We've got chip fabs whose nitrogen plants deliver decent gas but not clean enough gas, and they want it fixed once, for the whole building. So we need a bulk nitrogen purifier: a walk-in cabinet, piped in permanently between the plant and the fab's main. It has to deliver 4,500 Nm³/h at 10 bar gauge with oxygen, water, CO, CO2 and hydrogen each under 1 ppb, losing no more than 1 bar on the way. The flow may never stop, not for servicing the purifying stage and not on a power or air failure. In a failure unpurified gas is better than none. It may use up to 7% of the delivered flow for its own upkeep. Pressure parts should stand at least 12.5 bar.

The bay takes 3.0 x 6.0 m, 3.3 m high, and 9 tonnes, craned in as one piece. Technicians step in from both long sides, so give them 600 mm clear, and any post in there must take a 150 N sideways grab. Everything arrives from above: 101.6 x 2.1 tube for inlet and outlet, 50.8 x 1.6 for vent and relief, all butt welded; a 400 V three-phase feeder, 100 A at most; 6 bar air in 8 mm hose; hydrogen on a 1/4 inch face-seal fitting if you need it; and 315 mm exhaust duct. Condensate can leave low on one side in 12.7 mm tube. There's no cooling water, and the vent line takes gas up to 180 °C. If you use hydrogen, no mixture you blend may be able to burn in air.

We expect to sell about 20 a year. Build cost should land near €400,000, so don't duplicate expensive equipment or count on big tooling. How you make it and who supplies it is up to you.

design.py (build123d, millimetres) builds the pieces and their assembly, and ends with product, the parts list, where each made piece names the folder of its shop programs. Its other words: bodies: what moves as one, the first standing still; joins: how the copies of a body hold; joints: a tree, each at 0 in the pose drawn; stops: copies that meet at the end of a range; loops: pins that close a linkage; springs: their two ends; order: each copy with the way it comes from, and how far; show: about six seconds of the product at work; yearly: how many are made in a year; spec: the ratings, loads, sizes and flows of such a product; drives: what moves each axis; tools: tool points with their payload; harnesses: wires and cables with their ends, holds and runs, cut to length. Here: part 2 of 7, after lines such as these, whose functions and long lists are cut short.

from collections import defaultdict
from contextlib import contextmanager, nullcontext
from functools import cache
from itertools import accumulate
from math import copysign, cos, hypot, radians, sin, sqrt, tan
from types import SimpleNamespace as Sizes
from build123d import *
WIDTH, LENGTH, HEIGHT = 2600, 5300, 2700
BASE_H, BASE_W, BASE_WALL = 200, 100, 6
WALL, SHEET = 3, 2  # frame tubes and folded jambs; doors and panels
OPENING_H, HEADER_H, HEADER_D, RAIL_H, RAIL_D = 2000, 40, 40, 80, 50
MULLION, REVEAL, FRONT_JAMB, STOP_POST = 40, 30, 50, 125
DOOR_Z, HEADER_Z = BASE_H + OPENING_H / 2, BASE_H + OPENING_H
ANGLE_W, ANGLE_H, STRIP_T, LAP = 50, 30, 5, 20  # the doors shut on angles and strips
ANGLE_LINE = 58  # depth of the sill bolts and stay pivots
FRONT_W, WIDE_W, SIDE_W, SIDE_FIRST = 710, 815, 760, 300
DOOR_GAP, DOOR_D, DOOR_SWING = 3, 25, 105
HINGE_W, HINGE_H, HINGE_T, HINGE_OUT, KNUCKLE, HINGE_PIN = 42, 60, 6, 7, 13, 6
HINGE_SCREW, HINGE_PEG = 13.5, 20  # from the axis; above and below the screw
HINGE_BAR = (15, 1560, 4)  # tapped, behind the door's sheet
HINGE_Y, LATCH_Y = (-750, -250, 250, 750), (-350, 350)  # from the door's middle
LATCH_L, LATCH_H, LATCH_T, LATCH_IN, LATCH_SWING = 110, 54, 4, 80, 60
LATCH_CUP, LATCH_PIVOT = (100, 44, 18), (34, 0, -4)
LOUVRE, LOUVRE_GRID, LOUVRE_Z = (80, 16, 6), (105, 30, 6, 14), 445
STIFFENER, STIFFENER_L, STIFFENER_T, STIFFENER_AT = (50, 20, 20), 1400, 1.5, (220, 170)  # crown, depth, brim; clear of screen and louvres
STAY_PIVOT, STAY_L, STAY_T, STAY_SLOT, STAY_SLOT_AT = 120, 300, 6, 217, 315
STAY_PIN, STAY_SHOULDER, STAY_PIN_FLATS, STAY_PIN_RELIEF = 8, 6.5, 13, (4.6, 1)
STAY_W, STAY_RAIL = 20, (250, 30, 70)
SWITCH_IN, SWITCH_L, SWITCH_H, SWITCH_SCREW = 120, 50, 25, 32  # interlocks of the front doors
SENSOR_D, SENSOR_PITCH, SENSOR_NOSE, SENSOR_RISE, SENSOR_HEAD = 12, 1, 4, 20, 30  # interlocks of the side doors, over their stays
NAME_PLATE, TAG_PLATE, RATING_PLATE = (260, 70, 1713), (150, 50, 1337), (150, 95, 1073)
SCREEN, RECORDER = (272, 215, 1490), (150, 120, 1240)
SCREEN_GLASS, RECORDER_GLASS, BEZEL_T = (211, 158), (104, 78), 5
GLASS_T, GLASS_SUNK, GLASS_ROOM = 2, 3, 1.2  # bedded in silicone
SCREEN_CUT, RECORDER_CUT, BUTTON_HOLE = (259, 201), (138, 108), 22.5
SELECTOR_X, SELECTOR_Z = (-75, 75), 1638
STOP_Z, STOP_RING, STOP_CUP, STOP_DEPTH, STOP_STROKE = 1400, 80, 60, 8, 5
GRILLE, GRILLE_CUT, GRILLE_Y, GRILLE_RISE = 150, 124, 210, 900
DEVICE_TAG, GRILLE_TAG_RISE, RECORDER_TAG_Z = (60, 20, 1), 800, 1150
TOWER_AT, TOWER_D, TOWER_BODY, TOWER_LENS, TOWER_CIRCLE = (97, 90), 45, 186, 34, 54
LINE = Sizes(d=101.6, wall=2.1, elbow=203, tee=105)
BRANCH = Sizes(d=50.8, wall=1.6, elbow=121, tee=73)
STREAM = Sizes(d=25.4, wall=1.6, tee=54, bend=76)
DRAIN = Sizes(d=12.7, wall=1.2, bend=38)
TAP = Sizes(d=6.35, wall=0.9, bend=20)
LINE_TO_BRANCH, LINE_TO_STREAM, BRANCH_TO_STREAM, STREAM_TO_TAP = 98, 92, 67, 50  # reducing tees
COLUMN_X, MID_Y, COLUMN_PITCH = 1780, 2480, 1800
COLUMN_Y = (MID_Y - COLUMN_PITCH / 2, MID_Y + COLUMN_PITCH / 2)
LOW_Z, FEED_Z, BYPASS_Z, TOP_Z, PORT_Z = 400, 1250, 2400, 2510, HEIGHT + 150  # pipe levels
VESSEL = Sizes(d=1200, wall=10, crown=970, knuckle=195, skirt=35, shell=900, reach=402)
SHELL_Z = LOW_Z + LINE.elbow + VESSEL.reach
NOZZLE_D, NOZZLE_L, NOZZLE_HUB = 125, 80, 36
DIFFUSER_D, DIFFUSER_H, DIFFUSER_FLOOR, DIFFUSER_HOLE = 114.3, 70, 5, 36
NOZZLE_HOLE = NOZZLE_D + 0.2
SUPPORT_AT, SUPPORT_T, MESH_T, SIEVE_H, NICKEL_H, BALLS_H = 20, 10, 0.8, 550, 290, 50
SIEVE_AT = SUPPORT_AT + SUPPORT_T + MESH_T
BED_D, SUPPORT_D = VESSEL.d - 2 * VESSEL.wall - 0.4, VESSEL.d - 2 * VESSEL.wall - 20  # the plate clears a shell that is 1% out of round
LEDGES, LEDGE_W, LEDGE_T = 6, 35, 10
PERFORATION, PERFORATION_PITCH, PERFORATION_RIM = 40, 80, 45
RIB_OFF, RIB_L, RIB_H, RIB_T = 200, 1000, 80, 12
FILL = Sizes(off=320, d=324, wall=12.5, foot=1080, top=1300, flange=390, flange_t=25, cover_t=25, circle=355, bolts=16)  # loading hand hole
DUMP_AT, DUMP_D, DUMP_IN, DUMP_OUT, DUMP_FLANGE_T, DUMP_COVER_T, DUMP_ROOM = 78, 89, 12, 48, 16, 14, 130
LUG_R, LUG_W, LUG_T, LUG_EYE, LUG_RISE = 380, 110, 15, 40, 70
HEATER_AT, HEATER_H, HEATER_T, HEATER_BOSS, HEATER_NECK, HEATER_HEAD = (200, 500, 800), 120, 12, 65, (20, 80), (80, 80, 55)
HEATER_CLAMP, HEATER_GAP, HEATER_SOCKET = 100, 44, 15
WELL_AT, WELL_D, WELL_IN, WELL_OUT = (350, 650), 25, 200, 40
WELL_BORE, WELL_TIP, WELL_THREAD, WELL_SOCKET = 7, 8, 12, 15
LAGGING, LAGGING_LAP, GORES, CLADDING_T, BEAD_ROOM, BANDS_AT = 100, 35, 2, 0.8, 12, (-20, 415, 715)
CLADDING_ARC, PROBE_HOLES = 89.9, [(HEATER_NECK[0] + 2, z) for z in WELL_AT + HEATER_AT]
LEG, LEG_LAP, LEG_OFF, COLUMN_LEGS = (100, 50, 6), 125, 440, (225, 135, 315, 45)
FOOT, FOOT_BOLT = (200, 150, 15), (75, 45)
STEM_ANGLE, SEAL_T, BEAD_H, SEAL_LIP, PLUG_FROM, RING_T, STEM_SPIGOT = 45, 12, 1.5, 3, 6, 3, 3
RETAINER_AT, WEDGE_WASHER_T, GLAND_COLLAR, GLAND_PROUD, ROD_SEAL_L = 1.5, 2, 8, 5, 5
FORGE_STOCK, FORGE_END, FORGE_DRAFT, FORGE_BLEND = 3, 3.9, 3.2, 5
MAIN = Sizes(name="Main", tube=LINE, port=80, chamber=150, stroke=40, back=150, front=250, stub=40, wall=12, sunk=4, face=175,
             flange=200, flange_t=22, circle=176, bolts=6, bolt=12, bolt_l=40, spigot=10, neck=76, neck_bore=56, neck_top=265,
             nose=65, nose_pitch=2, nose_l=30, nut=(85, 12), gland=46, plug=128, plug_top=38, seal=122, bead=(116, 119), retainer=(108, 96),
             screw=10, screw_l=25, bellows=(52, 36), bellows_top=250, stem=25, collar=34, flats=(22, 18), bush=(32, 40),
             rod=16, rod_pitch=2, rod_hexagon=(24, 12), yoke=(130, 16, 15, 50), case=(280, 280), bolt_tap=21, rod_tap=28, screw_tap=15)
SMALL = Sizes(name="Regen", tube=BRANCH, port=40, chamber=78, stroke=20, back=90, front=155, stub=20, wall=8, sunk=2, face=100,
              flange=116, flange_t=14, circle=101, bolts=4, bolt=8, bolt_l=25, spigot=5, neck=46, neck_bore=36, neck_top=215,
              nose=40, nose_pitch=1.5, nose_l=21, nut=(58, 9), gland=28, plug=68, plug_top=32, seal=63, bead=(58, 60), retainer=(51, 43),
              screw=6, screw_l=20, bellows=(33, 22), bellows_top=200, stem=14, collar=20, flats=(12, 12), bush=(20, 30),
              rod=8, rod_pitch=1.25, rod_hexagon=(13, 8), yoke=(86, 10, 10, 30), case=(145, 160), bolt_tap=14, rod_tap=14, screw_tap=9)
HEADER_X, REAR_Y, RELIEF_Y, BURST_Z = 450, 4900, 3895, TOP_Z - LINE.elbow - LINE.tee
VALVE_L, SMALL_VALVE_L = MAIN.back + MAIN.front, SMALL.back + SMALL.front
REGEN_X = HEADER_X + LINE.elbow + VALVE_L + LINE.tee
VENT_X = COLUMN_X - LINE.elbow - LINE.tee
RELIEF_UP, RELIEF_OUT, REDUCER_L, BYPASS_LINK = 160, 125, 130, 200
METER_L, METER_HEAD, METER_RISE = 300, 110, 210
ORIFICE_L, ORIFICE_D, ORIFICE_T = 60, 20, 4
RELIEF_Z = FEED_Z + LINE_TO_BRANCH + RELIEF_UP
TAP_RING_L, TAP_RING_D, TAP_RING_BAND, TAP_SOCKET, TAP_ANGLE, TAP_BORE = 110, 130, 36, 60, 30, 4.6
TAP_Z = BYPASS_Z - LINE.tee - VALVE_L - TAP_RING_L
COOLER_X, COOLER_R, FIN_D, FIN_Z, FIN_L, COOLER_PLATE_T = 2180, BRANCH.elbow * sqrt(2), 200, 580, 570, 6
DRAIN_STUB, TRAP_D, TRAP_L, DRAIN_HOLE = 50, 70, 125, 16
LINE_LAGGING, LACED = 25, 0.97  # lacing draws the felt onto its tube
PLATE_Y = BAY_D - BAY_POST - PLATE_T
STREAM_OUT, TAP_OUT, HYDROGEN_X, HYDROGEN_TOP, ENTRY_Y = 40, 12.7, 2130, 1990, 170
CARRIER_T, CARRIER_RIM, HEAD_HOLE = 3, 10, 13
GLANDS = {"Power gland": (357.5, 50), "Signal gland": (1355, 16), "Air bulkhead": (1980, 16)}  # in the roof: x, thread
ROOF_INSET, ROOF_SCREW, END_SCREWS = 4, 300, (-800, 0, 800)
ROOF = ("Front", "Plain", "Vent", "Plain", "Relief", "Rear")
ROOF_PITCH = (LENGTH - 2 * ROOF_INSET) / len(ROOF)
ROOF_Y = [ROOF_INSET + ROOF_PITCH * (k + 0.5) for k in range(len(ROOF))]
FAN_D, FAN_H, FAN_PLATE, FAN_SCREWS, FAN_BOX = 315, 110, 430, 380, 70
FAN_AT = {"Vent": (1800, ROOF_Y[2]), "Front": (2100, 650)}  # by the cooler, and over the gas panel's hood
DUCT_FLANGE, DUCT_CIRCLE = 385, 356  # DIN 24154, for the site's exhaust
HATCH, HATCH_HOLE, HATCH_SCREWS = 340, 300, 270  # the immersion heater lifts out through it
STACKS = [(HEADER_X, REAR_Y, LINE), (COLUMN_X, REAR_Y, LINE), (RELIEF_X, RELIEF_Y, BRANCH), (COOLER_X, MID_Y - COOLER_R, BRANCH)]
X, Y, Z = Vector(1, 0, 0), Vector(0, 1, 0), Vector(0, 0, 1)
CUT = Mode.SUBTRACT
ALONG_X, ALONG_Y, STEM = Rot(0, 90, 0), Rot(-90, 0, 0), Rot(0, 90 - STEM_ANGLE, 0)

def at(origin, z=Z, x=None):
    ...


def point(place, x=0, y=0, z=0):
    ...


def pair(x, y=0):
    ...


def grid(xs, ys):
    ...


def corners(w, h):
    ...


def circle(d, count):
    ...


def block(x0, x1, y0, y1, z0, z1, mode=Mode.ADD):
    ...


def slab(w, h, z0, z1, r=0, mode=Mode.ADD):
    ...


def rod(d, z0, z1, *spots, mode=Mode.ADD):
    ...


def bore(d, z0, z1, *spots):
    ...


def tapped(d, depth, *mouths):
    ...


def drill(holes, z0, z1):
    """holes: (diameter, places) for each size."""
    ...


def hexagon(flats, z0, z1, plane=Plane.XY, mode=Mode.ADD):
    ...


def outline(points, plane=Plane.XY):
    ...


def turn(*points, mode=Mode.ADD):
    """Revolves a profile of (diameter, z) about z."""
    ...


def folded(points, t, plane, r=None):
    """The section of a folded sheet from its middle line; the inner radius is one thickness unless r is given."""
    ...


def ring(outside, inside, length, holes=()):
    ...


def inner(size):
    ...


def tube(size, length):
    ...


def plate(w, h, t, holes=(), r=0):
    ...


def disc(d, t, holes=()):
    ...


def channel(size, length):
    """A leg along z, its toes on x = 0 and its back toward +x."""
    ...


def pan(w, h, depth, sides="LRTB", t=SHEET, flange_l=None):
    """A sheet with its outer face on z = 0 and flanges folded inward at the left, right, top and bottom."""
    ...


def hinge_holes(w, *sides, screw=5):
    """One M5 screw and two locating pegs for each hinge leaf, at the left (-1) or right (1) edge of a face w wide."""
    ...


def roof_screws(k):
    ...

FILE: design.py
def roof_nuts(k):
    """Clinch nuts under the tower, the hatch and the fans."""
    patterns = [(TOWER_AT, circle(TOWER_CIRCLE, 3)), ((REGEN_X, MID_Y), corners(HATCH_SCREWS, HATCH_SCREWS)),
                *[(spot, corners(FAN_SCREWS, FAN_SCREWS)) for spot in FAN_AT.values()]]
    return [(x + dx, y + dy) for (x, y), pattern in patterns for dx, dy in pattern if abs(y - ROOF_Y[k]) < ROOF_PITCH / 2]


def roof_panel(kind):
    k = ROOF.index(kind)
    holes = [(6.6, roof_screws(k)), (6.4, roof_nuts(k)), (FAN_D, FAN_AT.values()), (HATCH_HOLE, [(REGEN_X, MID_Y)]), (16, [TOWER_AT]), (15, [(HYDROGEN_X, ENTRY_Y)]),
             *[(d + 0.5, [(x, ENTRY_Y)]) for x, d in GLANDS.values()], *[(round(size.d) + 10, [(x, y)]) for x, y, size in STACKS]]
    with BuildPart() as p:
        slab(WIDTH - 2 * ROOF_INSET, ROOF_PITCH - 1, -SHEET, 0)
        drill([(d, [(x - WIDTH / 2, y - ROOF_Y[k]) for x, y in spots if abs(y - ROOF_Y[k]) < ROOF_PITCH / 2]) for d, spots in holes], -SHEET, 0)
    return p.part


def make_front_roof():
    return roof_panel("Front")


def make_plain_roof():
    return roof_panel("Plain")


def make_vent_roof():
    return roof_panel("Vent")


def make_relief_roof():
    return roof_panel("Relief")


def make_rear_roof():
    return roof_panel("Rear")


def make_heater_hatch():
    return plate(HATCH, HATCH, SHEET, [(5.5, corners(HATCH_SCREWS, HATCH_SCREWS))], 10)


def roof_collar(size):
    lip = round(0.97 * size.d, 1)  # stretched over the tube
    with BuildPart() as p:
        turn((size.d + 10, 0), (size.d + 60, 0), (size.d + 60, 3), (size.d + 20, 3), (size.d + 6, 20), (size.d + 6, 30), (lip, 30), (lip, 20))
    return p.part


def make_line_collar():
    return roof_collar(LINE)


def make_branch_collar():
    return roof_collar(BRANCH)


# ================================================================ Doors
@cache
def louvre():
    length, w, h = LOUVRE
    with BuildPart() as p:
        extrude(outline([(-w / 2, 0), (w / 2, 0), (-w / 2, h)], Plane.YZ), length / 2, both=True)
        extrude(outline([(-length / 2, 0), (length / 2, 0), (length / 2 - h, h), (h - length / 2, h)], Plane.XZ), w, both=True, mode=Mode.INTERSECT)
    return p.part


def door_leaf(opening, hand, louvred=False):
    w = opening - 2 * DOOR_GAP
    with BuildPart() as p:
        add(pan(w, OPENING_H - 2 * DOOR_GAP, DOOR_D))
        drill(hinge_holes(w, -hand, screw=5.5), -SHEET, 0)
        with Locations(*grid([hand * (opening / 2 - LATCH_IN)], LATCH_Y)):
            Box(LATCH_CUP[0] + 0.4, LATCH_CUP[1] + 0.4, 2 * SHEET, mode=CUT)
        if louvred:
            for z, mode in ((0, Mode.ADD), (-SHEET, CUT)):
                with Locations((0, LOUVRE_Z - DOOR_Z, z)), GridLocations(*LOUVRE_GRID):
                    add(louvre(), mode=mode)
    return p.part


def make_power_door(louvred=True):
    return door_leaf(FRONT_W, 1, louvred)


def make_control_door(louvred=True):
    with BuildPart() as p:
        add(door_leaf(FRONT_W, -1, louvred))
        for (w, h), device in ((SCREEN_CUT, SCREEN), (RECORDER_CUT, RECORDER)):
            with Locations((0, device[2] - DOOR_Z)):
                Box(w, h, 2 * SHEET, mode=CUT)
        bore(BUTTON_HOLE, -SHEET, 0, *grid(SELECTOR_X, [SELECTOR_Z - DOOR_Z]))
    return p.part


def make_gas_door():
    return door_leaf(WIDE_W, -1)


def make_side_door():
    return door_leaf(SIDE_W, 1)  # hung upside down for the other hand


def make_door_stiffener():
    (crown, depth, brim), t = STIFFENER, STIFFENER_T
    with BuildPart() as p:
        half = [(crown / 2, t / 2 - depth), (crown / 2, -t / 2), (crown / 2 + brim, -t / 2)]
        extrude(folded([(-x, z) for x, z in half[::-1]] + half, t, Plane.XZ), STIFFENER_L / 2, both=True)
    return p.part


def make_hinge_bar():
    return plate(*HINGE_BAR, [(5, grid([0], HINGE_Y))])


def make_stay_rail():
    length, foot, reach = STAY_RAIL
    with BuildPart() as p:
        extrude(folded([(-foot, -WALL / 2), (-WALL / 2, -WALL / 2), (-WALL / 2, -reach)], WALL, Plane.YZ), length / 2, both=True)
        with BuildSketch(Plane.XZ), Locations((0, SHEET - ANGLE_LINE)):
            SlotCenterToCenter(STAY_SLOT, STAY_PIN + 0.4)
        extrude(amount=WALL, mode=CUT)
    return p.part


def make_stay_arm():
    with BuildPart() as p:
        with BuildSketch(), Locations((STAY_L / 2, 0)):
            SlotCenterToCenter(STAY_L, STAY_W)
        extrude(amount=STAY_T)
        drill([(STAY_PIN + 0.3, [(0, 0)]), (6, [(STAY_L, 0)])], 0, STAY_T)
    return p.part


def make_stay_pin():
    neck, relief = STAY_PIN_RELIEF
    with BuildPart() as p:
        turn((0, -STAY_T), (neck, -STAY_T), (6, 0.7 - STAY_T), (6, -relief), (neck, -relief), (neck, 0), (STAY_PIN, 0), (STAY_PIN, STAY_SHOULDER), (0, STAY_SHOULDER))
        hexagon(STAY_PIN_FLATS, STAY_SHOULDER, STAY_SHOULDER + 4)
    return p.part


def make_door_switch():
    with BuildPart() as p:
        slab(2 * SWITCH_SCREW + 14, 20, 0, 4, 3)
        block(-SWITCH_L / 2, SWITCH_L / 2, -10, ANGLE_LINE - REVEAL - 1, 0, SWITCH_H)
        bore(5.5, 0, 4, *pair(SWITCH_SCREW))
    return p.part


def make_door_magnet():
    return plate(SWITCH_L, SWITCH_H, DOOR_D - SHEET, r=3)


def make_door_sensor():
    with BuildPart() as p:
        rod(SENSOR_D, -SENSOR_NOSE, SENSOR_RISE)
        hexagon(17, 0, 5)
        rod(SENSOR_D + 2, -SENSOR_HEAD / 2, SENSOR_HEAD / 2, Pos(0, 0, SENSOR_RISE) * ALONG_X)  # swivel head, with a lead at each end
    return p.part


def door_gasket(opening):
    with BuildPart() as p:
        slab(opening - 2, OPENING_H - 2, 0, REVEAL - DOOR_D)
        slab(opening - 32, OPENING_H - 32, 0, REVEAL - DOOR_D, mode=CUT)
    return p.part


def make_front_gasket():
    return door_gasket(FRONT_W)


def make_wide_gasket():
    return door_gasket(WIDE_W)


def make_side_gasket():
    return door_gasket(SIDE_W)


def hinge_leaf(side, knuckles):
    axis = Pos(0, 0, HINGE_OUT) * ALONG_Y
    with BuildPart() as p:
        block(side * (KNUCKLE / 2 + 0.5), side * HINGE_W / 2, -HINGE_H / 2, HINGE_H / 2, 0, HINGE_T)
        fillet(p.edges().filter_by(Axis.Z).group_by(Axis.X)[-1 if side > 0 else 0], 3)
        for y0, y1 in knuckles:
            rod(KNUCKLE, y0, y1, axis)
            block(0, side * KNUCKLE, y0, y1, 1, HINGE_T)
        rod(4.3, -SHEET, 0, *grid([side * HINGE_SCREW], (-HINGE_PEG, HINGE_PEG)))
        with Locations((side * HINGE_SCREW, 0, HINGE_T)):
            CounterSinkHole(2.75, 5.6, counter_sink_angle=90)
        if side < 0:
            rod(HINGE_PIN, -HINGE_H / 2, HINGE_H / 2, axis)
        else:
            bore(HINGE_PIN + 0.1, -HINGE_H / 2, HINGE_H / 2, axis)
    return p.part


def make_hinge_frame_leaf():
    return hinge_leaf(-1, [(-HINGE_H / 2, -HINGE_H / 4), (HINGE_H / 4, HINGE_H / 2)])


def make_hinge_door_leaf():
    return hinge_leaf(1, [(0.1 - HINGE_H / 4, HINGE_H / 4 - 0.1)])


def make_latch_housing():
    (w, h, depth), (x, _, z), swing = LATCH_CUP, LATCH_PIVOT, radians(LATCH_SWING)
    with BuildPart() as p:
        slab(LATCH_L, LATCH_H, 0, LATCH_T, 6)
        chamfer(p.edges().group_by(Axis.Z)[-1], 1.5)
        extrude(outline([(-w / 2, 0), (3 - w / 2, -depth), (w / 2, -depth), (w / 2, 0)], Plane.XZ), h / 2, both=True)
        block(-30, 30, -h / 2 - 0.7, h / 2 + 0.7, -SHEET - 3, -SHEET)  # spring catches
        block(-28, 46, -15, 15, 4 - depth, LATCH_T, CUT)
        block(-28, -20, -15, 15, 4 - depth, -2)  # the lever's seat
        block(x - (depth + z) * tan(swing) - 4 / cos(swing), 42, -6.2, 6.2, -depth, 4 - depth, CUT)  # its end stops the pawl
        rod(15, LATCH_T, LATCH_T + 1.5, (-40, 0))  # push button with key slot
        rod(12, -depth - 5, -depth, (-36, 0))  # frees the catch from inside
        block(-41, -39, -4, 4, 1, LATCH_T + 1.5, CUT)
        bore(6.1, -20, 20, Pos(LATCH_PIVOT) * ALONG_Y)
    return p.part


def make_latch_lever():
    (x, _, z), grip = LATCH_PIVOT, REVEAL + STRIP_T
    with BuildPart() as p:
        block(-27, x, -14.8, 14.8, -2, LATCH_T)
        rod(16, -14.8, 14.8, Pos(LATCH_PIVOT) * ALONG_Y)
        rod(6, -19.8, 19.8, Pos(LATCH_PIVOT) * ALONG_Y)
        block(x - 4, x + 4, -6, 6, -grip - 6, z)
        block(x, LATCH_IN - 10, -6, 6, -grip - 6, -grip)  # pawl behind the frame's strip
    return p.part


# ================================================================ Operator's devices
def make_name_plate():
    return plate(*NAME_PLATE[:2], 1.5, r=2)


def make_tag_plate():
    return plate(*TAG_PLATE[:2], 1.5, r=2)


def make_rating_plate():
    return plate(*RATING_PLATE[:2], 1.5, r=2)


def make_device_tag():
    return plate(*DEVICE_TAG, r=2)


def panel_instrument(size, cut, glass, depth):
    with BuildPart() as p:
        slab(*size[:2], 0, BEZEL_T, 4)
        chamfer(p.edges().group_by(Axis.Z)[-1], 1.5)
        slab(*[side + 2 * GLASS_ROOM for side in glass], BEZEL_T - GLASS_SUNK, BEZEL_T, mode=CUT)
        slab(cut[0] - 1, cut[1] - 1, -depth, 0)
        for s in (-1, 1):  # sockets of the mounting clamps
            block(s * (cut[0] / 2 - 4.5), s * cut[0] / 2, -10, 10, -20, -14, CUT)
    return p.part


def make_touchscreen():
    return panel_instrument(SCREEN, SCREEN_CUT, SCREEN_GLASS, 52)


def make_touchscreen_glass():
    return plate(*SCREEN_GLASS, GLASS_T)


def make_recorder():
    return panel_instrument(RECORDER, RECORDER_CUT, RECORDER_GLASS, 70)


def make_recorder_glass():
    return plate(*RECORDER_GLASS, GLASS_T)


def make_panel_clamp():
    with BuildPart() as p:
        block(0, 10, -30, 30, -20, -SHEET)
        block(-4, 0, -10, 10, -20, -14)
    return p.part


def panel_device(bezel, depth):
    """Bezel, M22 barrel and contact body of a 22 mm device, bored for its operator."""
    with BuildPart() as p:
        turn((0, -depth), (20, -depth), (20, -16), (22, -16), (22, 0), (29, 0), (29, bezel - 1), (27, bezel), (10.1, bezel), (10.1, -12), (0, -12))
    return p.part


def make_selector():
    return panel_device(4, 45)


def make_selector_knob():
    with BuildPart() as p:
        turn((0, -12), (10, -12), (10, 4.2), (23, 4.2), (23, 7), (0, 7))
        slab(7, 22, 7, 17, 2)
    return p.part


def make_sounder():
    return panel_device(5, 40)


def make_stop_guard():
    with BuildPart() as p:
        turn((BUTTON_HOLE, -STOP_DEPTH - 2), (STOP_CUP, -STOP_DEPTH - 2), (STOP_CUP, 0), (STOP_RING, 0), (STOP_RING - 2, 2),
             (STOP_CUP - 6, 2), (STOP_CUP - 6, -STOP_DEPTH), (BUTTON_HOLE, -STOP_DEPTH))
    return p.part


def make_stop_switch():
    return panel_device(8, 48)


def make_stop_button():
    with BuildPart() as p:
        turn((0, STOP_STROKE - 12), (10, STOP_STROKE - 12), (10, 15), (45, 15), (45, 26), (0, 26))
        fillet(p.edges().group_by(Axis.Z)[-1].filter_by(GeomType.CIRCLE), 6)
    return p.part


def lock_nut(d, flats, t):
    with BuildPart() as p:
        hexagon(flats, 0, t)
        bore(d, 0, t)
    return p.part


def make_device_nut():
    return lock_nut(22, 27, 6)


def make_stop_guard_nut():
    return lock_nut(STOP_CUP, 68, 6)


def make_tower_body():
    with BuildPart() as p:
        turn((14, 0), (68, 0), (68, 5), (40, 5), (40, 54), (34, 54), (34, 60), (TOWER_D + 3, 62), (TOWER_D + 3, 80),
             (TOWER_D, 84), (TOWER_D, TOWER_BODY), (0, TOWER_BODY), (0, 40), (14, 40))
        bore(5.5, 0, 5, *circle(TOWER_CIRCLE, 3))
        turn((12, -5), (15.4, -5), (15.4, 2), (12, 2))  # lines the roof's hole for the lead
    return p.part


def tower_module(h):
    with BuildPart() as p:
        rod(TOWER_D, 0, h)
        chamfer(p.edges().filter_by(GeomType.CIRCLE), 1)
    return p.part


def make_green_lamp():
    return tower_module(TOWER_LENS)


def make_amber_lamp():
    return tower_module(TOWER_LENS)


def make_red_lamp():
    return tower_module(TOWER_LENS)


def make_tower_cap():
    return tower_module(6)


def make_outlet_grille():
    with BuildPart() as p:
        slab(GRILLE, GRILLE, 0, 7, 5)
        chamfer(p.edges().group_by(Axis.Z)[-1], 2)
        slab(GRILLE_CUT - 0.4, GRILLE_CUT - 0.4, -22, 0)
        block(-30, 30, -GRILLE_CUT / 2 - 0.5, GRILLE_CUT / 2 + 0.5, -WALL - 3, -WALL)  # snap catches
        slab(GRILLE_CUT - 4, GRILLE_CUT - 4, -22, 3, mode=CUT)
        with BuildSketch(Plane.XY.offset(3)):
            with Locations(Rot(0, 0, -45)), GridLocations(1, 22, 1, 7):
                Rectangle(2 * GRILLE, 8)
            Rectangle(GRILLE_CUT - 8, GRILLE_CUT - 8, mode=Mode.INTERSECT)
        extrude(amount=4, mode=CUT)
        block(-7, 7, 36, 68, 3, 9)  # release tab
    return p.part


def make_bay_fan():
    with BuildPart() as p:
        add(make_outlet_grille())
        slab(GRILLE_CUT - 0.4, GRILLE_CUT - 0.4, -62, -22)
        bore(116, -59, -22)
        with BuildSketch(Plane.XY.offset(-62)):  # finger guard
            with GridLocations(1, 12, 1, 9):
                Rectangle(116, 8)
            Circle(57, mode=Mode.INTERSECT)
            Circle(25, mode=CUT)
        extrude(amount=3, mode=CUT)
        rod(8, -59, -30)
    return p.part


def impeller(d, hub, h, shaft, blades):
    with BuildPart() as p:
        with PolarLocations(d / 4 + shaft, blades), Locations(Pos(0, 0, h / 2) * Rot(30, 0, 0)):
            Box(d / 2, 1.6 * h, 2)
        rod(d, 0, h, mode=Mode.INTERSECT)
        rod(hub, 0, h)
        bore(shaft + 0.1, 0, h - 3)
    return p.part


def make_bay_fan_rotor():
    return impeller(112, 56, 30, 8, 5)


def make_roof_fan():
    with BuildPart() as p:
        slab(FAN_PLATE, FAN_PLATE, 0, 3, 10)
        rod(FAN_D + 6, 3, FAN_H)
        rod(DUCT_FLANGE, FAN_H - 3, FAN_H)
        bore(9.5, FAN_H - 3, FAN_H, *circle(DUCT_CIRCLE, 8))
        bore(FAN_D, 0, FAN_H)
        with BuildSketch(Plane.XY, Plane.XY.offset(FAN_H - 3)):  # finger guards
            for d in range(FAN_D - 18, 100, -22):
                Circle(d / 2)
                Circle(d / 2 - 2, mode=CUT)
            Circle(50)
            Rectangle(FAN_D + 2, 10)
            Rectangle(10, FAN_D + 2)
        extrude(amount=3)
        rod(92, 3, 28)
        rod(20, 28, 85)
        slab(FAN_BOX, FAN_BOX, -FAN_BOX / 2, 0, 6)  # terminal box
        bore(5.5, 0, 3, *corners(FAN_SCREWS, FAN_SCREWS))
    return p.part


def make_roof_fan_rotor():
    return impeller(FAN_D - 8, 102, 60, 20, 5)


# ================================================================ Adsorber columns
def crown_centre(v):
    return v.skirt - sqrt((v.crown - v.knuckle) ** 2 - (v.d / 2 - v.knuckle) ** 2)


def dome(v, grow=0):
    """Half section of the room under a torispherical head's outer face, moved outward by grow."""
    r, low = v.d / 2 + grow, crown_centre(v)
    blend = Vector(0, low) + Vector(v.d / 2 - v.knuckle, v.skirt - low).normalized() * (v.crown + grow)
    with BuildSketch(Plane.XZ) as face:
        with BuildLine():
            Polyline((0, low + v.crown + grow), (0, 0), (r, 0), (r, v.skirt))
            RadiusArc((r, v.skirt), blend, -v.knuckle - grow)
            RadiusArc(blend, (0, low + v.crown + grow), -v.crown - grow)
        make_face()
    return face.sketch


def dished_head(v, holes=()):
    with BuildPart() as p:
        revolve(dome(v), Axis.Z)
        revolve(dome(v, -v.wall), Axis.Z, mode=CUT)
        drill([(NOZZLE_HOLE, [(0, 0)]), *holes], 0, v.reach)
    return p.part


FILL_HOLE = [(FILL.d + 0.4, [(FILL.off, 0)])]
DUMP = Pos(VESSEL.d / 2, 0, DUMP_AT) * ALONG_X


def make_column_shell():
    with BuildPart() as p:
        add(ring(VESSEL.d, inner(VESSEL), VESSEL.shell, [(WELL_D + 0.2, z) for z in WELL_AT]))
        bore(DUMP_D + 0.2, -2 * DUMP_IN, 1, DUMP)
    return p.part


def make_bottom_head():
    return dished_head(VESSEL)


def make_top_head():
    return dished_head(VESSEL, FILL_HOLE)


def make_nozzle():
    with BuildPart() as p:
        turn((inner(LINE), 0), (NOZZLE_D, 0), (NOZZLE_D, NOZZLE_HUB), (LINE.d, NOZZLE_HUB + 16), (LINE.d, NOZZLE_L), (inner(LINE), NOZZLE_L))
    return p.part


DIFFUSER_PORTS = [Pos(0, 0, -DIFFUSER_H / 2) * Rot(0, 0, a) * ALONG_X for a in range(0, 360, 45)]


def make_diffuser():
    floor = DIFFUSER_FLOOR - DIFFUSER_H
    with BuildPart() as p:
        turn((0, -DIFFUSER_H), (DIFFUSER_D, -DIFFUSER_H), (DIFFUSER_D, 0), (DIFFUSER_D - 8, 0), (DIFFUSER_D - 8, floor), (0, floor))
        bore(DIFFUSER_HOLE, 40, DIFFUSER_D, *DIFFUSER_PORTS)
    return p.part


def make_support_ledge():
    """Short enough to follow the rolled shell."""
    r = inner(VESSEL) / 2
    with BuildPart() as p:
        revolve(outline([(r - LEDGE_W, 0), (r, 0), (r, LEDGE_T), (r - LEDGE_W, LEDGE_T)], Plane.XZ), Axis.Z, 360 / LEDGES - 0.1)
    return p.part


def make_bed_support():
    rows = int(SUPPORT_D / 2 / PERFORATION_PITCH)
    lines = [k * PERFORATION_PITCH for k in range(-rows, rows + 1)]
    return disc(SUPPORT_D, SUPPORT_T, [(PERFORATION, [s for s in grid(lines, lines) if hypot(*s) < SUPPORT_D / 2 - PERFORATION_RIM])])


def make_support_rib():
    return plate(RIB_L, RIB_T, RIB_H)


def make_support_mesh():
    return disc(BED_D, MESH_T)


def make_top_mesh():
    return disc(BED_D, MESH_T)


def bed(start, h, well):
    with BuildPart() as p:
        rod(BED_D, 0, h)
        bore(WELL_D + 0.4, -VESSEL.d, WELL_IN - VESSEL.d / 2 + 0.2, Pos(0, 0, well - start) * ALONG_X)
    return p.part


def make_sieve_bed():
    with BuildPart() as p:
        add(bed(SIEVE_AT, SIEVE_H, WELL_AT[0]))
        bore(DUMP_D + 0.4, -DUMP_IN - 0.2, 0, Pos(0, 0, -SIEVE_AT) * DUMP)
    return p.part


def make_nickel_bed():
    return bed(SIEVE_AT + SIEVE_H, NICKEL_H, WELL_AT[1])


def make_ball_layer():
    return disc(BED_D, BALLS_H)


def make_fill_tube():
    return tube(FILL, FILL.top - FILL.foot)  # 12 inch heavy pipe, which reinforces the opening


def make_fill_flange():
    with BuildPart() as p:
        add(disc(FILL.flange, FILL.flange_t, [(inner(FILL), [(0, 0)]), (MAIN.bolt, circle(FILL.circle, FILL.bolts))]))
        bore(inner(FILL) + 10, FILL.flange_t - RING_T, FILL.flange_t)
    return p.part


def make_fill_ring():
    return metal_ring(inner(FILL))


def make_fill_cover():
    return disc(FILL.flange, FILL.cover_t, [(MAIN.bolt + 1, circle(FILL.circle, FILL.bolts))])


def make_dump_nozzle():
    """Level with the bed's floor: spent media run out of it, and a suction lance clears the rest."""
    v, under = SMALL, DUMP_OUT - DUMP_FLANGE_T
    with BuildPart() as p:
        turn((v.chamber, -DUMP_IN), (DUMP_D, -DUMP_IN), (DUMP_D, under), (v.flange, under), (v.flange, DUMP_OUT), (v.chamber + 10, DUMP_OUT),
             (v.chamber + 10, DUMP_OUT - RING_T), (v.chamber, DUMP_OUT - RING_T))
        bore(v.bolt, under, DUMP_OUT, *circle(v.circle, v.bolts))
    return p.part


def make_dump_cover():
    return disc(SMALL.flange, DUMP_COVER_T, [(SMALL.bolt + 1, circle(SMALL.circle, SMALL.bolts))])


def make_lifting_lug():
    eye = crown_centre(VESSEL) + sqrt(VESSEL.crown ** 2 - LUG_R ** 2) + LUG_RISE
    with BuildPart() as p:
        with BuildSketch():
            with Locations((LUG_R, eye - LUG_W)):
                SlotCenterToCenter(2 * LUG_W, LUG_W, rotation=90)
            with Locations((LUG_R, eye)):
                Circle(LUG_EYE / 2, mode=CUT)
            with Locations((0, crown_centre(VESSEL))):
                Circle(VESSEL.crown, mode=CUT)
        extrude(amount=LUG_T / 2, both=True)
    return p.part


def make_thermowell():
    with BuildPart() as p:
        turn((0, -WELL_IN), (16, -WELL_IN), (WELL_D, -30), (WELL_D, WELL_OUT), (0, WELL_OUT))
        bore(WELL_BORE, WELL_TIP - WELL_IN, WELL_OUT)
        tapped(WELL_THREAD, WELL_SOCKET, Pos(0, 0, WELL_OUT))
    return p.part


def thermocouple(immersion):
    with BuildPart() as p:
        turn((0, 11 - immersion - WELL_OUT), (6, 11 - immersion - WELL_OUT), (6, -12), (12, -12), (12, 0), (18, 0), (18, 95),
             (50, 100), (62, 110), (62, 140), (48, 150), (0, 150))
        hexagon(22, 75, 87)
    return p.part


def make_thermocouple():
    return thermocouple(WELL_IN)


def make_column_leg():
    return channel(LEG, SHELL_Z + LEG_LAP - BASE_H - FOOT[2])


def make_column_foot():
    return plate(*FOOT, [(18, pair(*FOOT_BOLT))], 5)


def make_band_heater():
    """Its clamp bridges a gap, which passes the thermowells as the slack band is lowered over the vessel."""
    shell, face = -VESSEL.d / 2, -VESSEL.d / 2 - HEATER_BOSS
    with BuildPart() as p:
        add(ring(VESSEL.d + 2 * HEATER_T, VESSEL.d, HEATER_H))
        block(shell - 5, face, -HEATER_CLAMP / 2, HEATER_CLAMP / 2, 10, HEATER_H - 10)  # clamp bars and cold ends
        block(0, shell - WELL_OUT - 3, -HEATER_GAP / 2, HEATER_GAP / 2, 0, HEATER_H, CUT)
        bore(HEATER_NECK[0], face, face + HEATER_SOCKET, Pos(0, 0, HEATER_H / 2) * ALONG_X)
    return p.part


def make_heater_head():
    """The band's terminals, on a neck that reaches through the lagging."""
    (d, neck), (w, h, depth) = HEATER_NECK, HEATER_HEAD
    with BuildPart() as p:
        slab(w, h, neck, neck + depth, 8)
        chamfer(p.edges().group_by(Axis.Z)[-1], 3)
        rod(d, -12, neck)
        bore(d - 5, -12, neck)
    return p.part


def leg_clearance(d, size, angles, z0, z1):
    with Locations(*[Rot(0, 0, a) for a in angles]):
        block(d / 2 - 6, d / 2 + size[1], -size[0] / 2 - 1, size[0] / 2 + 1, z0, z1, CUT)


@cache
def quilted_dome(grow):
    """Half section of the room under a quilt that is sewn from conical gores, each tangent to a column's head grown by grow."""
    v, low = VESSEL, Vector(0, crown_centre(VESSEL))
    side = Vector(v.d / 2 - v.knuckle, v.skirt)
    blend, seams = Y.get_angle(side - low), []
    for centre, r, first, gore in ((low, v.crown, 0, blend / GORES), (side, v.knuckle, blend, (90 - blend) / GORES)):
        seams += [centre + Y.rotate(Axis.Z, -first - gore * (k + 0.5)) * (r + grow) / cos(radians(gore / 2)) for k in range(GORES)]
    return outline([(0, 0), (v.d / 2 + grow, 0), *[(s.X, s.Y) for s in seams[::-1]], (0, seams[0].Y)], Plane.XZ)


def head_jacket():
    with BuildPart() as p:
        revolve(quilted_dome(LAGGING), Axis.Z)
        revolve(quilted_dome(1), Axis.Z, mode=CUT)
        bore(2 * VESSEL.d, 0, LAGGING_LAP)
        bore(NOZZLE_D + 2 * BEAD_ROOM, 0, VESSEL.d)
    return p.part


def shell_lagging(side):
    """The half toward -x or +x. It hangs on the band heaters, and is laced round the legs and under the bottom head."""
    cap = OVER * head_jacket()
    with BuildPart() as p:
        rod(VESSEL.d + 2 * LAGGING, -LAGGING_LAP, VESSEL.shell + LAGGING_LAP)
        bore(VESSEL.d, -LAGGING_LAP, VESSEL.shell + LAGGING_LAP)
        add(cap)
        for z in HEATER_AT:
            bore(VESSEL.d + 2 * HEATER_T + 2, z - HEATER_H / 2, z + HEATER_H / 2)
            block(0, -VESSEL.d / 2 - HEATER_BOSS - 1, -HEATER_CLAMP / 2 - 1, HEATER_CLAMP / 2 + 1, z - HEATER_H / 2, z + HEATER_H / 2, CUT)
        bore(WELL_D + 0.5, -VESSEL.d, 0, *[Pos(0, 0, z) * ALONG_X for z in WELL_AT + HEATER_AT])
        bore(WELL_D + 2 * BEAD_ROOM, -VESSEL.d / 2 - BEAD_ROOM, 0, *[Pos(0, 0, z) * ALONG_X for z in WELL_AT])
        bore(DUMP_ROOM, -DUMP_IN, 2 * LAGGING, DUMP)
        leg_clearance(VESSEL.d, LEG, COLUMN_LEGS, -VESSEL.d, LEG_LAP)
        block(0, -side * VESSEL.d, -VESSEL.d, VESSEL.d, -VESSEL.d, VESSEL.d, CUT)
    return p.part


def make_left_lagging():
    return shell_lagging(-1)


def make_right_lagging():
    return shell_lagging(1)


def cladding(*holes):
    """A quarter about +x. With the bands cut it comes out by a side door, and the heaters can be unclamped. holes: diameter and height."""
    r, h = VESSEL.d / 2 + LAGGING, VESSEL.shell + 2 * LAGGING_LAP
    with BuildPart() as p:
        revolve(outline([(r, 0), (r + CLADDING_T, 0), (r + CLADDING_T, h), (r, h)], Plane.XZ.rotated((0, 0, -CLADDING_ARC / 2))), Axis.Z, CLADDING_ARC)
        for d, z in holes:
            bore(d, 0, VESSEL.d, Pos(0, 0, z + LAGGING_LAP) * ALONG_X)
    return p.part


def make_column_cladding():
    return cladding()


def make_probe_cladding():
    return cladding(*PROBE_HOLES)


def make_dump_cladding():
    return cladding((DUMP_ROOM, DUMP_AT))


def make_dump_jacket():
    """A felt cap, pushed over the dump cover."""
    heads = DUMP_OUT + DUMP_COVER_T + SMALL.bolt
    with BuildPart() as p:
        rod(DUMP_ROOM - 2, DUMP_OUT - DUMP_FLANGE_T, LAGGING + 15)
        bore(LACED * SMALL.flange, 0, heads)
    return p.part


def banding(d):
    return ring(d + 1.2, d, 20)


def make_cladding_band():
    return banding(VESSEL.d + 2 * (LAGGING + CLADDING_T))


def make_top_jacket():
    """Laced round the nozzle, with a hood over the hand hole's cover."""
    hood = FILL.top - VESSEL.shell + FILL.flange_t + FILL.cover_t + MAIN.bolt
    with BuildPart() as p:
        rod(FILL.flange + 2 * LINE_LAGGING + 6, FILL.foot - VESSEL.shell, hood + 2 * LINE_LAGGING, (FILL.off, 0))
        revolve(quilted_dome(LAGGING / 2), Axis.Z, mode=CUT)
        add(head_jacket())
        bore(FILL.flange + 6, 0, hood, (FILL.off, 0))
        with Locations(*pair(0, LUG_R)):
            Box(LUG_T + 2 * BEAD_ROOM, LUG_W + 2 * BEAD_ROOM, VESSEL.d, mode=CUT)
    return p.part


# ================================================================ Bellows valves
def drafted_end(crest, way, d):
    """Cuts a barrel off under two faces that fall away from the parting."""
    eaves = crest - way * d * tan(radians(FORGE_DRAFT))
    extrude(outline([(0, crest), (d, eaves), (d, crest + way * d), (-d, crest + way * d), (-d, eaves)], Plane.YZ), d, both=True, mode=CUT)


def valve_forging(v):
    """Two barrels that meet in a Y. It parts on the plane of their axes; each half of the wider one is sunk below it, for draft."""
    run, under = v.tube.d + 2 * FORGE_STOCK, v.face - 1.5 * v.bolt_tap
    barrel, flange = v.chamber + 2 * (v.wall + v.sunk), v.flange + 2 * v.sunk
    with BuildPart() as stem_barrel:
        turn((0, v.wall), (barrel, v.wall), (barrel, under - 2 * v.wall), (flange, under), (flange, v.face + 30), (0, v.face + 30))
        fillet(stem_barrel.edges().filter_by(GeomType.CIRCLE).sort_by(Axis.Z)[1:], 2 * FORGE_BLEND)
        with Locations((0, 0, v.wall)):
            Sphere(barrel / 2, -90, 0, align=None)
        drafted_end(v.face + 3 * FORGE_STOCK, 1, flange)
    with BuildPart() as run_barrel:
        rod(run, -v.back - 10, v.front + 10)
        drafted_end(-v.back - FORGE_END, -1, run)
        drafted_end(v.front + FORGE_END, 1, run)
    with BuildPart() as p:
        add(ALONG_X * run_barrel.part)
        add(Pos(0, -v.sunk) * STEM * stem_barrel.part)
        fillet(p.edges(Select.NEW), FORGE_BLEND)
        drafted_end(point(STEM, -flange / 2, 0, v.face).Z + FORGE_STOCK, 1, flange)
        split(bisect_by=Plane.XZ, keep=Keep.BOTTOM)
        mirror(about=Plane.XZ)
    return p.part

def valve_body(v):
    """The run lies along x; the chamber's floor crosses it at the origin and is the seat."""
    x0, x1, taper = v.stub - v.back, v.front - v.stub, (inner(v.tube) - v.port) / 2
    passage = [(-v.back, 0), (-v.back, inner(v.tube) / 2), (x0, inner(v.tube) / 2), (x0 + taper, v.port / 2),
               (x1 - taper, v.port / 2), (x1, inner(v.tube) / 2), (v.front, inner(v.tube) / 2), (v.front, 0)]
    with BuildPart() as p:
        add(valve_forging(v))
        block(x0, x1, -v.flange, v.flange, -v.flange, 2 * v.flange, Mode.INTERSECT)
        rod(v.tube.d, -v.back, v.front, ALONG_X)  # ends for the orbital welding head
        revolve(outline(passage), Axis.X, mode=CUT)
        for d, floor in ((v.flange + 2 * v.sunk + 1, v.face), (v.chamber + 10, v.face - RING_T), (v.chamber, 0)):
            bore(d, floor, 2 * v.face, STEM)
        tapped(v.bolt, v.bolt_tap, *[STEM * Pos(*s, v.face) for s in circle(v.circle, v.bolts)])
    return p.part


def gland_top(v):
    return v.neck_top + v.nose_l + GLAND_PROUD


def stem_top(v):
    return gland_top(v) + v.flats[1] + 4


def bonnet(v):
    """Its long, thin neck houses the bellows and keeps the gas's heat from the actuator."""
    under, over, top, shoulder = v.face - v.spigot, v.face + v.flange_t, v.neck_top + v.nose_l, v.bellows_top + GLAND_COLLAR
    root = v.nose - 1.5 * v.nose_pitch
    with BuildPart() as p:
        turn((v.neck_bore, under), (v.chamber - 2, under), (v.chamber - 0.2, under + 2), (v.chamber - 0.2, v.face), (v.flange, v.face), (v.flange, over),
             (v.neck + 10, over), (v.neck, over + 5), (v.neck, v.neck_top), (root, v.neck_top), (root, v.neck_top + 4), (v.nose, v.neck_top + 4),
             (v.nose, top - 1.5), (v.nose - 3, top), (v.gland, top), (v.gland, shoulder), (v.neck_bore, shoulder))
        bore(v.bolt + 1, v.face, over, *circle(v.circle, v.bolts))
    return p.part


def stem_gland(v):
    """Welded to the bellows on the bench, then drawn up against the bonnet's shoulder and seal-welded at its top."""
    foot, top, shoulder = v.bellows_top, gland_top(v), v.bellows_top + GLAND_COLLAR
    floor = top - v.bush[1] - ROD_SEAL_L - 0.5
    with BuildPart() as p:
        turn((v.stem + 1, foot), (v.neck_bore - 1, foot), (v.neck_bore - 1, shoulder), (v.gland - 0.1, shoulder), (v.gland - 0.1, top - 1), (v.gland - 2, top),
             (v.bush[0], top), (v.bush[0], floor), (v.stem + 1, floor))
    return p.part


def rod_seal(v):
    return ring(v.bush[0], v.stem - 0.08, ROD_SEAL_L)


def stem_bush(v):
    d, length = v.bush[0] + 0.04, v.bush[1]
    with BuildPart() as p:
        turn((v.stem, 0), (d - 1, 0), (d, 2), (d, length), (v.stem, length))
    return p.part


def valve_stem(v):
    """Its thick part guides the bellows; a spanner holds its flats while the actuator's rod is screwed in."""
    foot, back_seat, top, (flats, flats_l) = v.plug_top - STEM_SPIGOT, v.bellows_top - v.stroke, stem_top(v), v.flats
    with BuildPart() as p:
        turn((0, foot), (v.collar, foot), (v.collar, back_seat), (v.stem - 0.08, back_seat), (v.stem - 0.08, top - 0.5), (v.stem - 1, top), (0, top))
        tapped(v.rod, v.rod_tap, Pos(0, 0, top))
        for s in (-1, 1):
            block(-v.stem, v.stem, s * flats / 2, s * v.stem, top - flats_l, top, CUT)
    return p.part


def valve_plug(v):
    with BuildPart() as p:
        turn((0, SEAL_T), (v.seal + 0.4, SEAL_T), (v.seal + 0.4, PLUG_FROM), (v.plug, PLUG_FROM), (v.plug, SEAL_T + 8), (v.bellows[0], v.plug_top - 4),
             (v.bellows[0], v.plug_top), (v.collar + 0.1, v.plug_top), (v.collar + 0.1, v.plug_top - STEM_SPIGOT), (0, v.plug_top - STEM_SPIGOT))
        tapped(v.screw, v.screw_tap, Pos(0, 0, SEAL_T) * Rot(180, 0, 0))
    return p.part


def seat_seal(v):
    """A ring with a bead on each face: the closing force seals it to the seat and to the plug."""
    (rim, hub), back = v.retainer, SEAL_T - BEAD_H
    with BuildPart() as p:
        turn((rim, BEAD_H), (v.bead[0] - 3, BEAD_H), (v.bead[0], 0), (v.bead[1], 0), (v.seal, BEAD_H), (v.seal, back), (v.bead[1], SEAL_T), (v.bead[0], SEAL_T),
             (v.bead[0] - 3, back), (hub, back), (hub, back - SEAL_LIP), (rim, back - SEAL_LIP))
    return p.part


def seal_retainer(v):
    """Its hub is drawn against the plug; its rim holds the seal's lip all round."""
    (rim, hub), ledge = v.retainer, SEAL_T - BEAD_H - SEAL_LIP
    with BuildPart() as p:
        turn((v.screw + 0.5, RETAINER_AT), (rim - 0.4, RETAINER_AT), (rim - 0.4, ledge), (hub - 0.4, ledge), (hub - 0.4, SEAL_T), (v.screw + 0.5, SEAL_T))
    return p.part


def wedge_washer(v):
    return ring(round(1.7 * v.screw + 0.5), v.screw + 0.5, WEDGE_WASHER_T)


def yoke_nut(v):
    d, t = v.nut
    with BuildPart() as p:
        turn((v.nose, 0), (d - 6, 0), (d, 2), (d, t), (v.nose, t))  # DIN 981
        with PolarLocations(d / 2, 4):
            Box(5, 6, 2 * t, mode=CUT)
    return p.part


def bellows(v):
    return ring(*v.bellows, v.bellows_top - v.plug_top)


def metal_ring(bore_d):
    return ring(bore_d + 9.8, bore_d + 2, RING_T)


def yoke_length(v):
    return stem_top(v) + v.rod_hexagon[1] + v.stroke + 4 - v.neck_top


def actuator_ports(v):
    """The push-in air port and the M12 socket of the two limit switches."""
    return [at((-v.case[0] / 2 - 16, y, yoke_length(v) + 45), -X, Z) for y in (-14, 14)]


def actuator_case(v, eyes=False):
    """Its open yoke slips over the bonnet's nose at any angle, and a slotted nut clamps it there."""
    (d, length), (yoke, sole, pillar_t, pillar_w), foot = v.case, v.yoke, yoke_length(v)
    with BuildPart() as p:
        rod(yoke, 0, foot)
        bore(yoke - 2 * pillar_t, sole, foot)
        bore(v.nose + 0.2, 0, sole)
        for s in (-1, 1):
            block(s * pillar_w / 2, s * yoke, -yoke, yoke, sole, foot, CUT)
        turn((v.stem + 0.1, foot), (d - 30, foot), (d, foot + 15), (d, foot + 30), (d - 10, foot + 30), (d - 10, foot + length - 30),
             (d, foot + length - 30), (d, foot + length - 15), (d - 30, foot + length), (v.stem + 0.1, foot + length))
        rod(16, -28, 0, *actuator_ports(v))
        bore(6, -16, 0, actuator_ports(v)[0])
        if eyes:
            lugs = [Pos(x, y, foot + length + 14) * ALONG_Y for x, y in pair(d / 4)]
            rod(40, -5, 5, *lugs)
            bore(22, -5, 5, *lugs)
    return p.part


def actuator_rod(v):
    """It turns freely in its pistons, and its tail shows the valve's position."""
    flats, h = v.rod_hexagon
    with BuildPart() as p:
        rod(v.rod, -1.5 * v.rod, 0)
        hexagon(flats, 0, h)
        rod(v.stem, h, h + v.stroke + v.case[1] + 14)
    return p.part


def make_main_body():
    return valve_body(MAIN)


def make_main_bonnet():
    return bonnet(MAIN)


def make_main_bush():
    return stem_bush(MAIN)


def make_main_stem():
    return valve_stem(MAIN)


def make_main_plug():
    return valve_plug(MAIN)


def make_main_seat_seal():
    return seat_seal(MAIN)


def make_main_bellows():
    return bellows(MAIN)


def make_main_gland():
    return stem_gland(MAIN)


def make_main_rod_seal():
    return rod_seal(MAIN)


def make_main_retainer():
    return seal_retainer(MAIN)


def make_main_lock_washer():
    return wedge_washer(MAIN)


def make_main_yoke_nut():
    return yoke_nut(MAIN)


def make_main_ring():
    return metal_ring(MAIN.chamber)


def make_main_actuator():
    return actuator_case(MAIN, eyes=True)


def make_main_actuator_rod():
    return actuator_rod(MAIN)


def make_bypass_actuator():
    return actuator_case(MAIN, eyes=True)


def make_bypass_actuator_rod():
    return actuator_rod(MAIN)


def make_regen_body():
    return valve_body(SMALL)


def make_regen_bonnet():
    return bonnet(SMALL)


def make_regen_bush():
    return stem_bush(SMALL)


def make_regen_stem():
    return valve_stem(SMALL)


def make_regen_plug():
    return valve_plug(SMALL)


def make_regen_seat_seal():
    return seat_seal(SMALL)


def make_regen_bellows():
    return bellows(SMALL)


def make_regen_gland():
    return stem_gland(SMALL)


def make_regen_rod_seal():
    return rod_seal(SMALL)


def make_regen_retainer():
    return seal_retainer(SMALL)


def make_regen_lock_washer():
    return wedge_washer(SMALL)


def make_regen_yoke_nut():
    return yoke_nut(SMALL)


def make_regen_ring():
    return metal_ring(SMALL.chamber)


def make_regen_actuator():
    return actuator_case(SMALL)


def make_regen_actuator_rod():
    return actuator_rod(SMALL)


# ================================================================ Pipework
def elbow(size):
    """Axes meet at the origin; the ends face +x and +z."""
    with BuildPart() as p:
        with BuildLine() as path:
            FilletPolyline((size.elbow, 0, 0), (0, 0, 0), (0, 0, size.elbow), radius=1.5 * size.d)
        with BuildSketch(Plane.YZ.offset(size.elbow)):
            Circle(size.d / 2)
            Circle(inner(size) / 2, mode=CUT)
        sweep(path=path.wire())
    return p.part


def tee(run, branch, reach):
    """The run lies along x, the branch along +z."""
    with BuildPart() as p:
        rod(run.d, -run.tee, run.tee, ALONG_X)
        rod(branch.d, 0, reach)
        bore(inner(run), -run.tee, run.tee, ALONG_X)
        bore(inner(branch), 0, reach)
    return p.part


def loop_corners(start, run, out):
    """An expansion loop of four elbows, for the 3.5 mm that a branch line grows in regeneration."""
    return [start + (run * u + out * v) * BRANCH.elbow for u, v in ((1, 0), (1, 2), (3, 2), (3, 0))]


def make_reducer():
    with BuildPart() as p:
        turn((inner(LINE), 0), (LINE.d, 0), (LINE.d, 30), (STREAM.d + 2, REDUCER_L - 32), (STREAM.d, REDUCER_L - 28), (STREAM.d, REDUCER_L),
             (inner(STREAM), REDUCER_L), (inner(STREAM), REDUCER_L - 32), (inner(LINE), 28))
    return p.part


def make_line_elbow():
    return elbow(LINE)


def make_branch_elbow():
    return elbow(BRANCH)


def make_drain_bend():
    """Its ends face +z; the drain leaves its lowest point."""
    r = BRANCH.elbow
    with BuildPart() as p:
        with BuildLine() as path:
            FilletPolyline((-r, 0, r), (-r, 0, 0), (r, 0, 0), (r, 0, r), radius=1.5 * BRANCH.d)
        for d, drain, mode in ((BRANCH.d, DRAIN.d, Mode.ADD), (inner(BRANCH), inner(DRAIN), CUT)):
            with BuildSketch(Plane.XY.offset(r)), Locations((-r, 0)):
                Circle(d / 2)
            sweep(path=path.wire(), mode=mode)
            rod(drain, -DRAIN_STUB, 0, mode=mode)
    return p.part


def make_drain_trap():
    with BuildPart() as p:
        turn((0, 0), (DRAIN.d, 0), (DRAIN.d, 18), (TRAP_D - 20, 18), (TRAP_D, 28), (TRAP_D, TRAP_L - 28), (TRAP_D - 20, TRAP_L - 18), (DRAIN.d, TRAP_L - 18),
             (DRAIN.d, TRAP_L), (0, TRAP_L))
        bore(inner(DRAIN), 0, 25)
        bore(inner(DRAIN), 30, TRAP_L)
    return p.part


def make_line_tee():
    return tee(LINE, LINE, LINE.tee)


def make_reducing_tee():
    return tee(LINE, BRANCH, LINE_TO_BRANCH)


def make_burst_tee():
    return tee(LINE, STREAM, LINE_TO_STREAM)


def make_branch_tee():
    return tee(BRANCH, BRANCH, BRANCH.tee)


def make_stack_tee():
    return tee(BRANCH, STREAM, BRANCH_TO_STREAM)


def make_stream_tee():
    return tee(STREAM, STREAM, STREAM.tee)


def make_mixing_tee():
    return tee(STREAM, TAP, STREAM_TO_TAP)


def make_port_tube():
    return tube(LINE, PORT_Z - BYPASS_Z - LINE.tee)  # 4 inch tube weld end


def make_bypass_link():
    return tube(LINE, BYPASS_LINK)


def make_bypass_tube():
    return tube(LINE, COLUMN_X - HEADER_X - VALVE_L - 2 * LINE.tee - BYPASS_LINK)


def make_inlet_drop():
    return tube(LINE, TAP_Z - FEED_Z - LINE.elbow)


def make_meter_run():
    return tube(LINE, REAR_Y - LINE.elbow - METER_L - LINE.tee - RELIEF_Y)


def make_feed_link():
    return tube(LINE, RELIEF_Y - COLUMN_Y[1] - 2 * LINE.tee)


def make_feed_header():
    return tube(LINE, COLUMN_PITCH - LINE.elbow - LINE.tee)


def make_tee_extension():
    return tube(LINE, LINE.elbow - LINE.tee)


def make_riser():
    return tube(LINE, BURST_Z - LINE.tee - TAP_RING_L - VALVE_L - LINE.elbow - FEED_Z)


def make_top_run():
    return tube(LINE, VENT_X - LINE.tee - LINE.elbow - HEADER_X)


def make_bottom_run():
    return tube(LINE, COLUMN_X - LINE.elbow - LINE.tee - REGEN_X)


def make_product_header():
    return tube(LINE, COLUMN_PITCH - 2 * LINE.tee)


def make_product_run():
    return tube(LINE, REAR_Y - LINE.elbow - LINE.tee - COLUMN_Y[1])


def make_filter_run():
    return tube(LINE, COLUMN_X - HEADER_X - 2 * LINE.elbow)


def make_vent_run():
    return tube(BRANCH, COOLER_X - COOLER_R - BRANCH.elbow - BRANCH.tee - VENT_X)


def make_cooler_tube():
    return tube(BRANCH, TOP_Z - LOW_Z - 2 * BRANCH.elbow)


def make_vent_stack():
    return tube(BRANCH, PORT_Z - TOP_Z + BRANCH.elbow - ORIFICE_L)  # 2 inch tube weld end


def make_relief_riser():
    return tube(BRANCH, BURST_Z - BRANCH.tee - BRANCH.elbow - RELIEF_Z)


def make_relief_stack():
    return tube(BRANCH, PORT_Z - BURST_Z - BRANCH.tee)  # 2 inch tube weld end


def make_burst_link():
    return tube(STREAM, RELIEF_Y - BRANCH_TO_STREAM - STREAM.tee - COLUMN_Y[1])


def make_burst_line():
    return tube(STREAM, COLUMN_PITCH - 2 * STREAM.tee)


STREAM_AXIS_Y, TAP_AXIS_Y = (PLATE_Y - CARRIER_T - out for out in (STREAM_OUT, TAP_OUT))
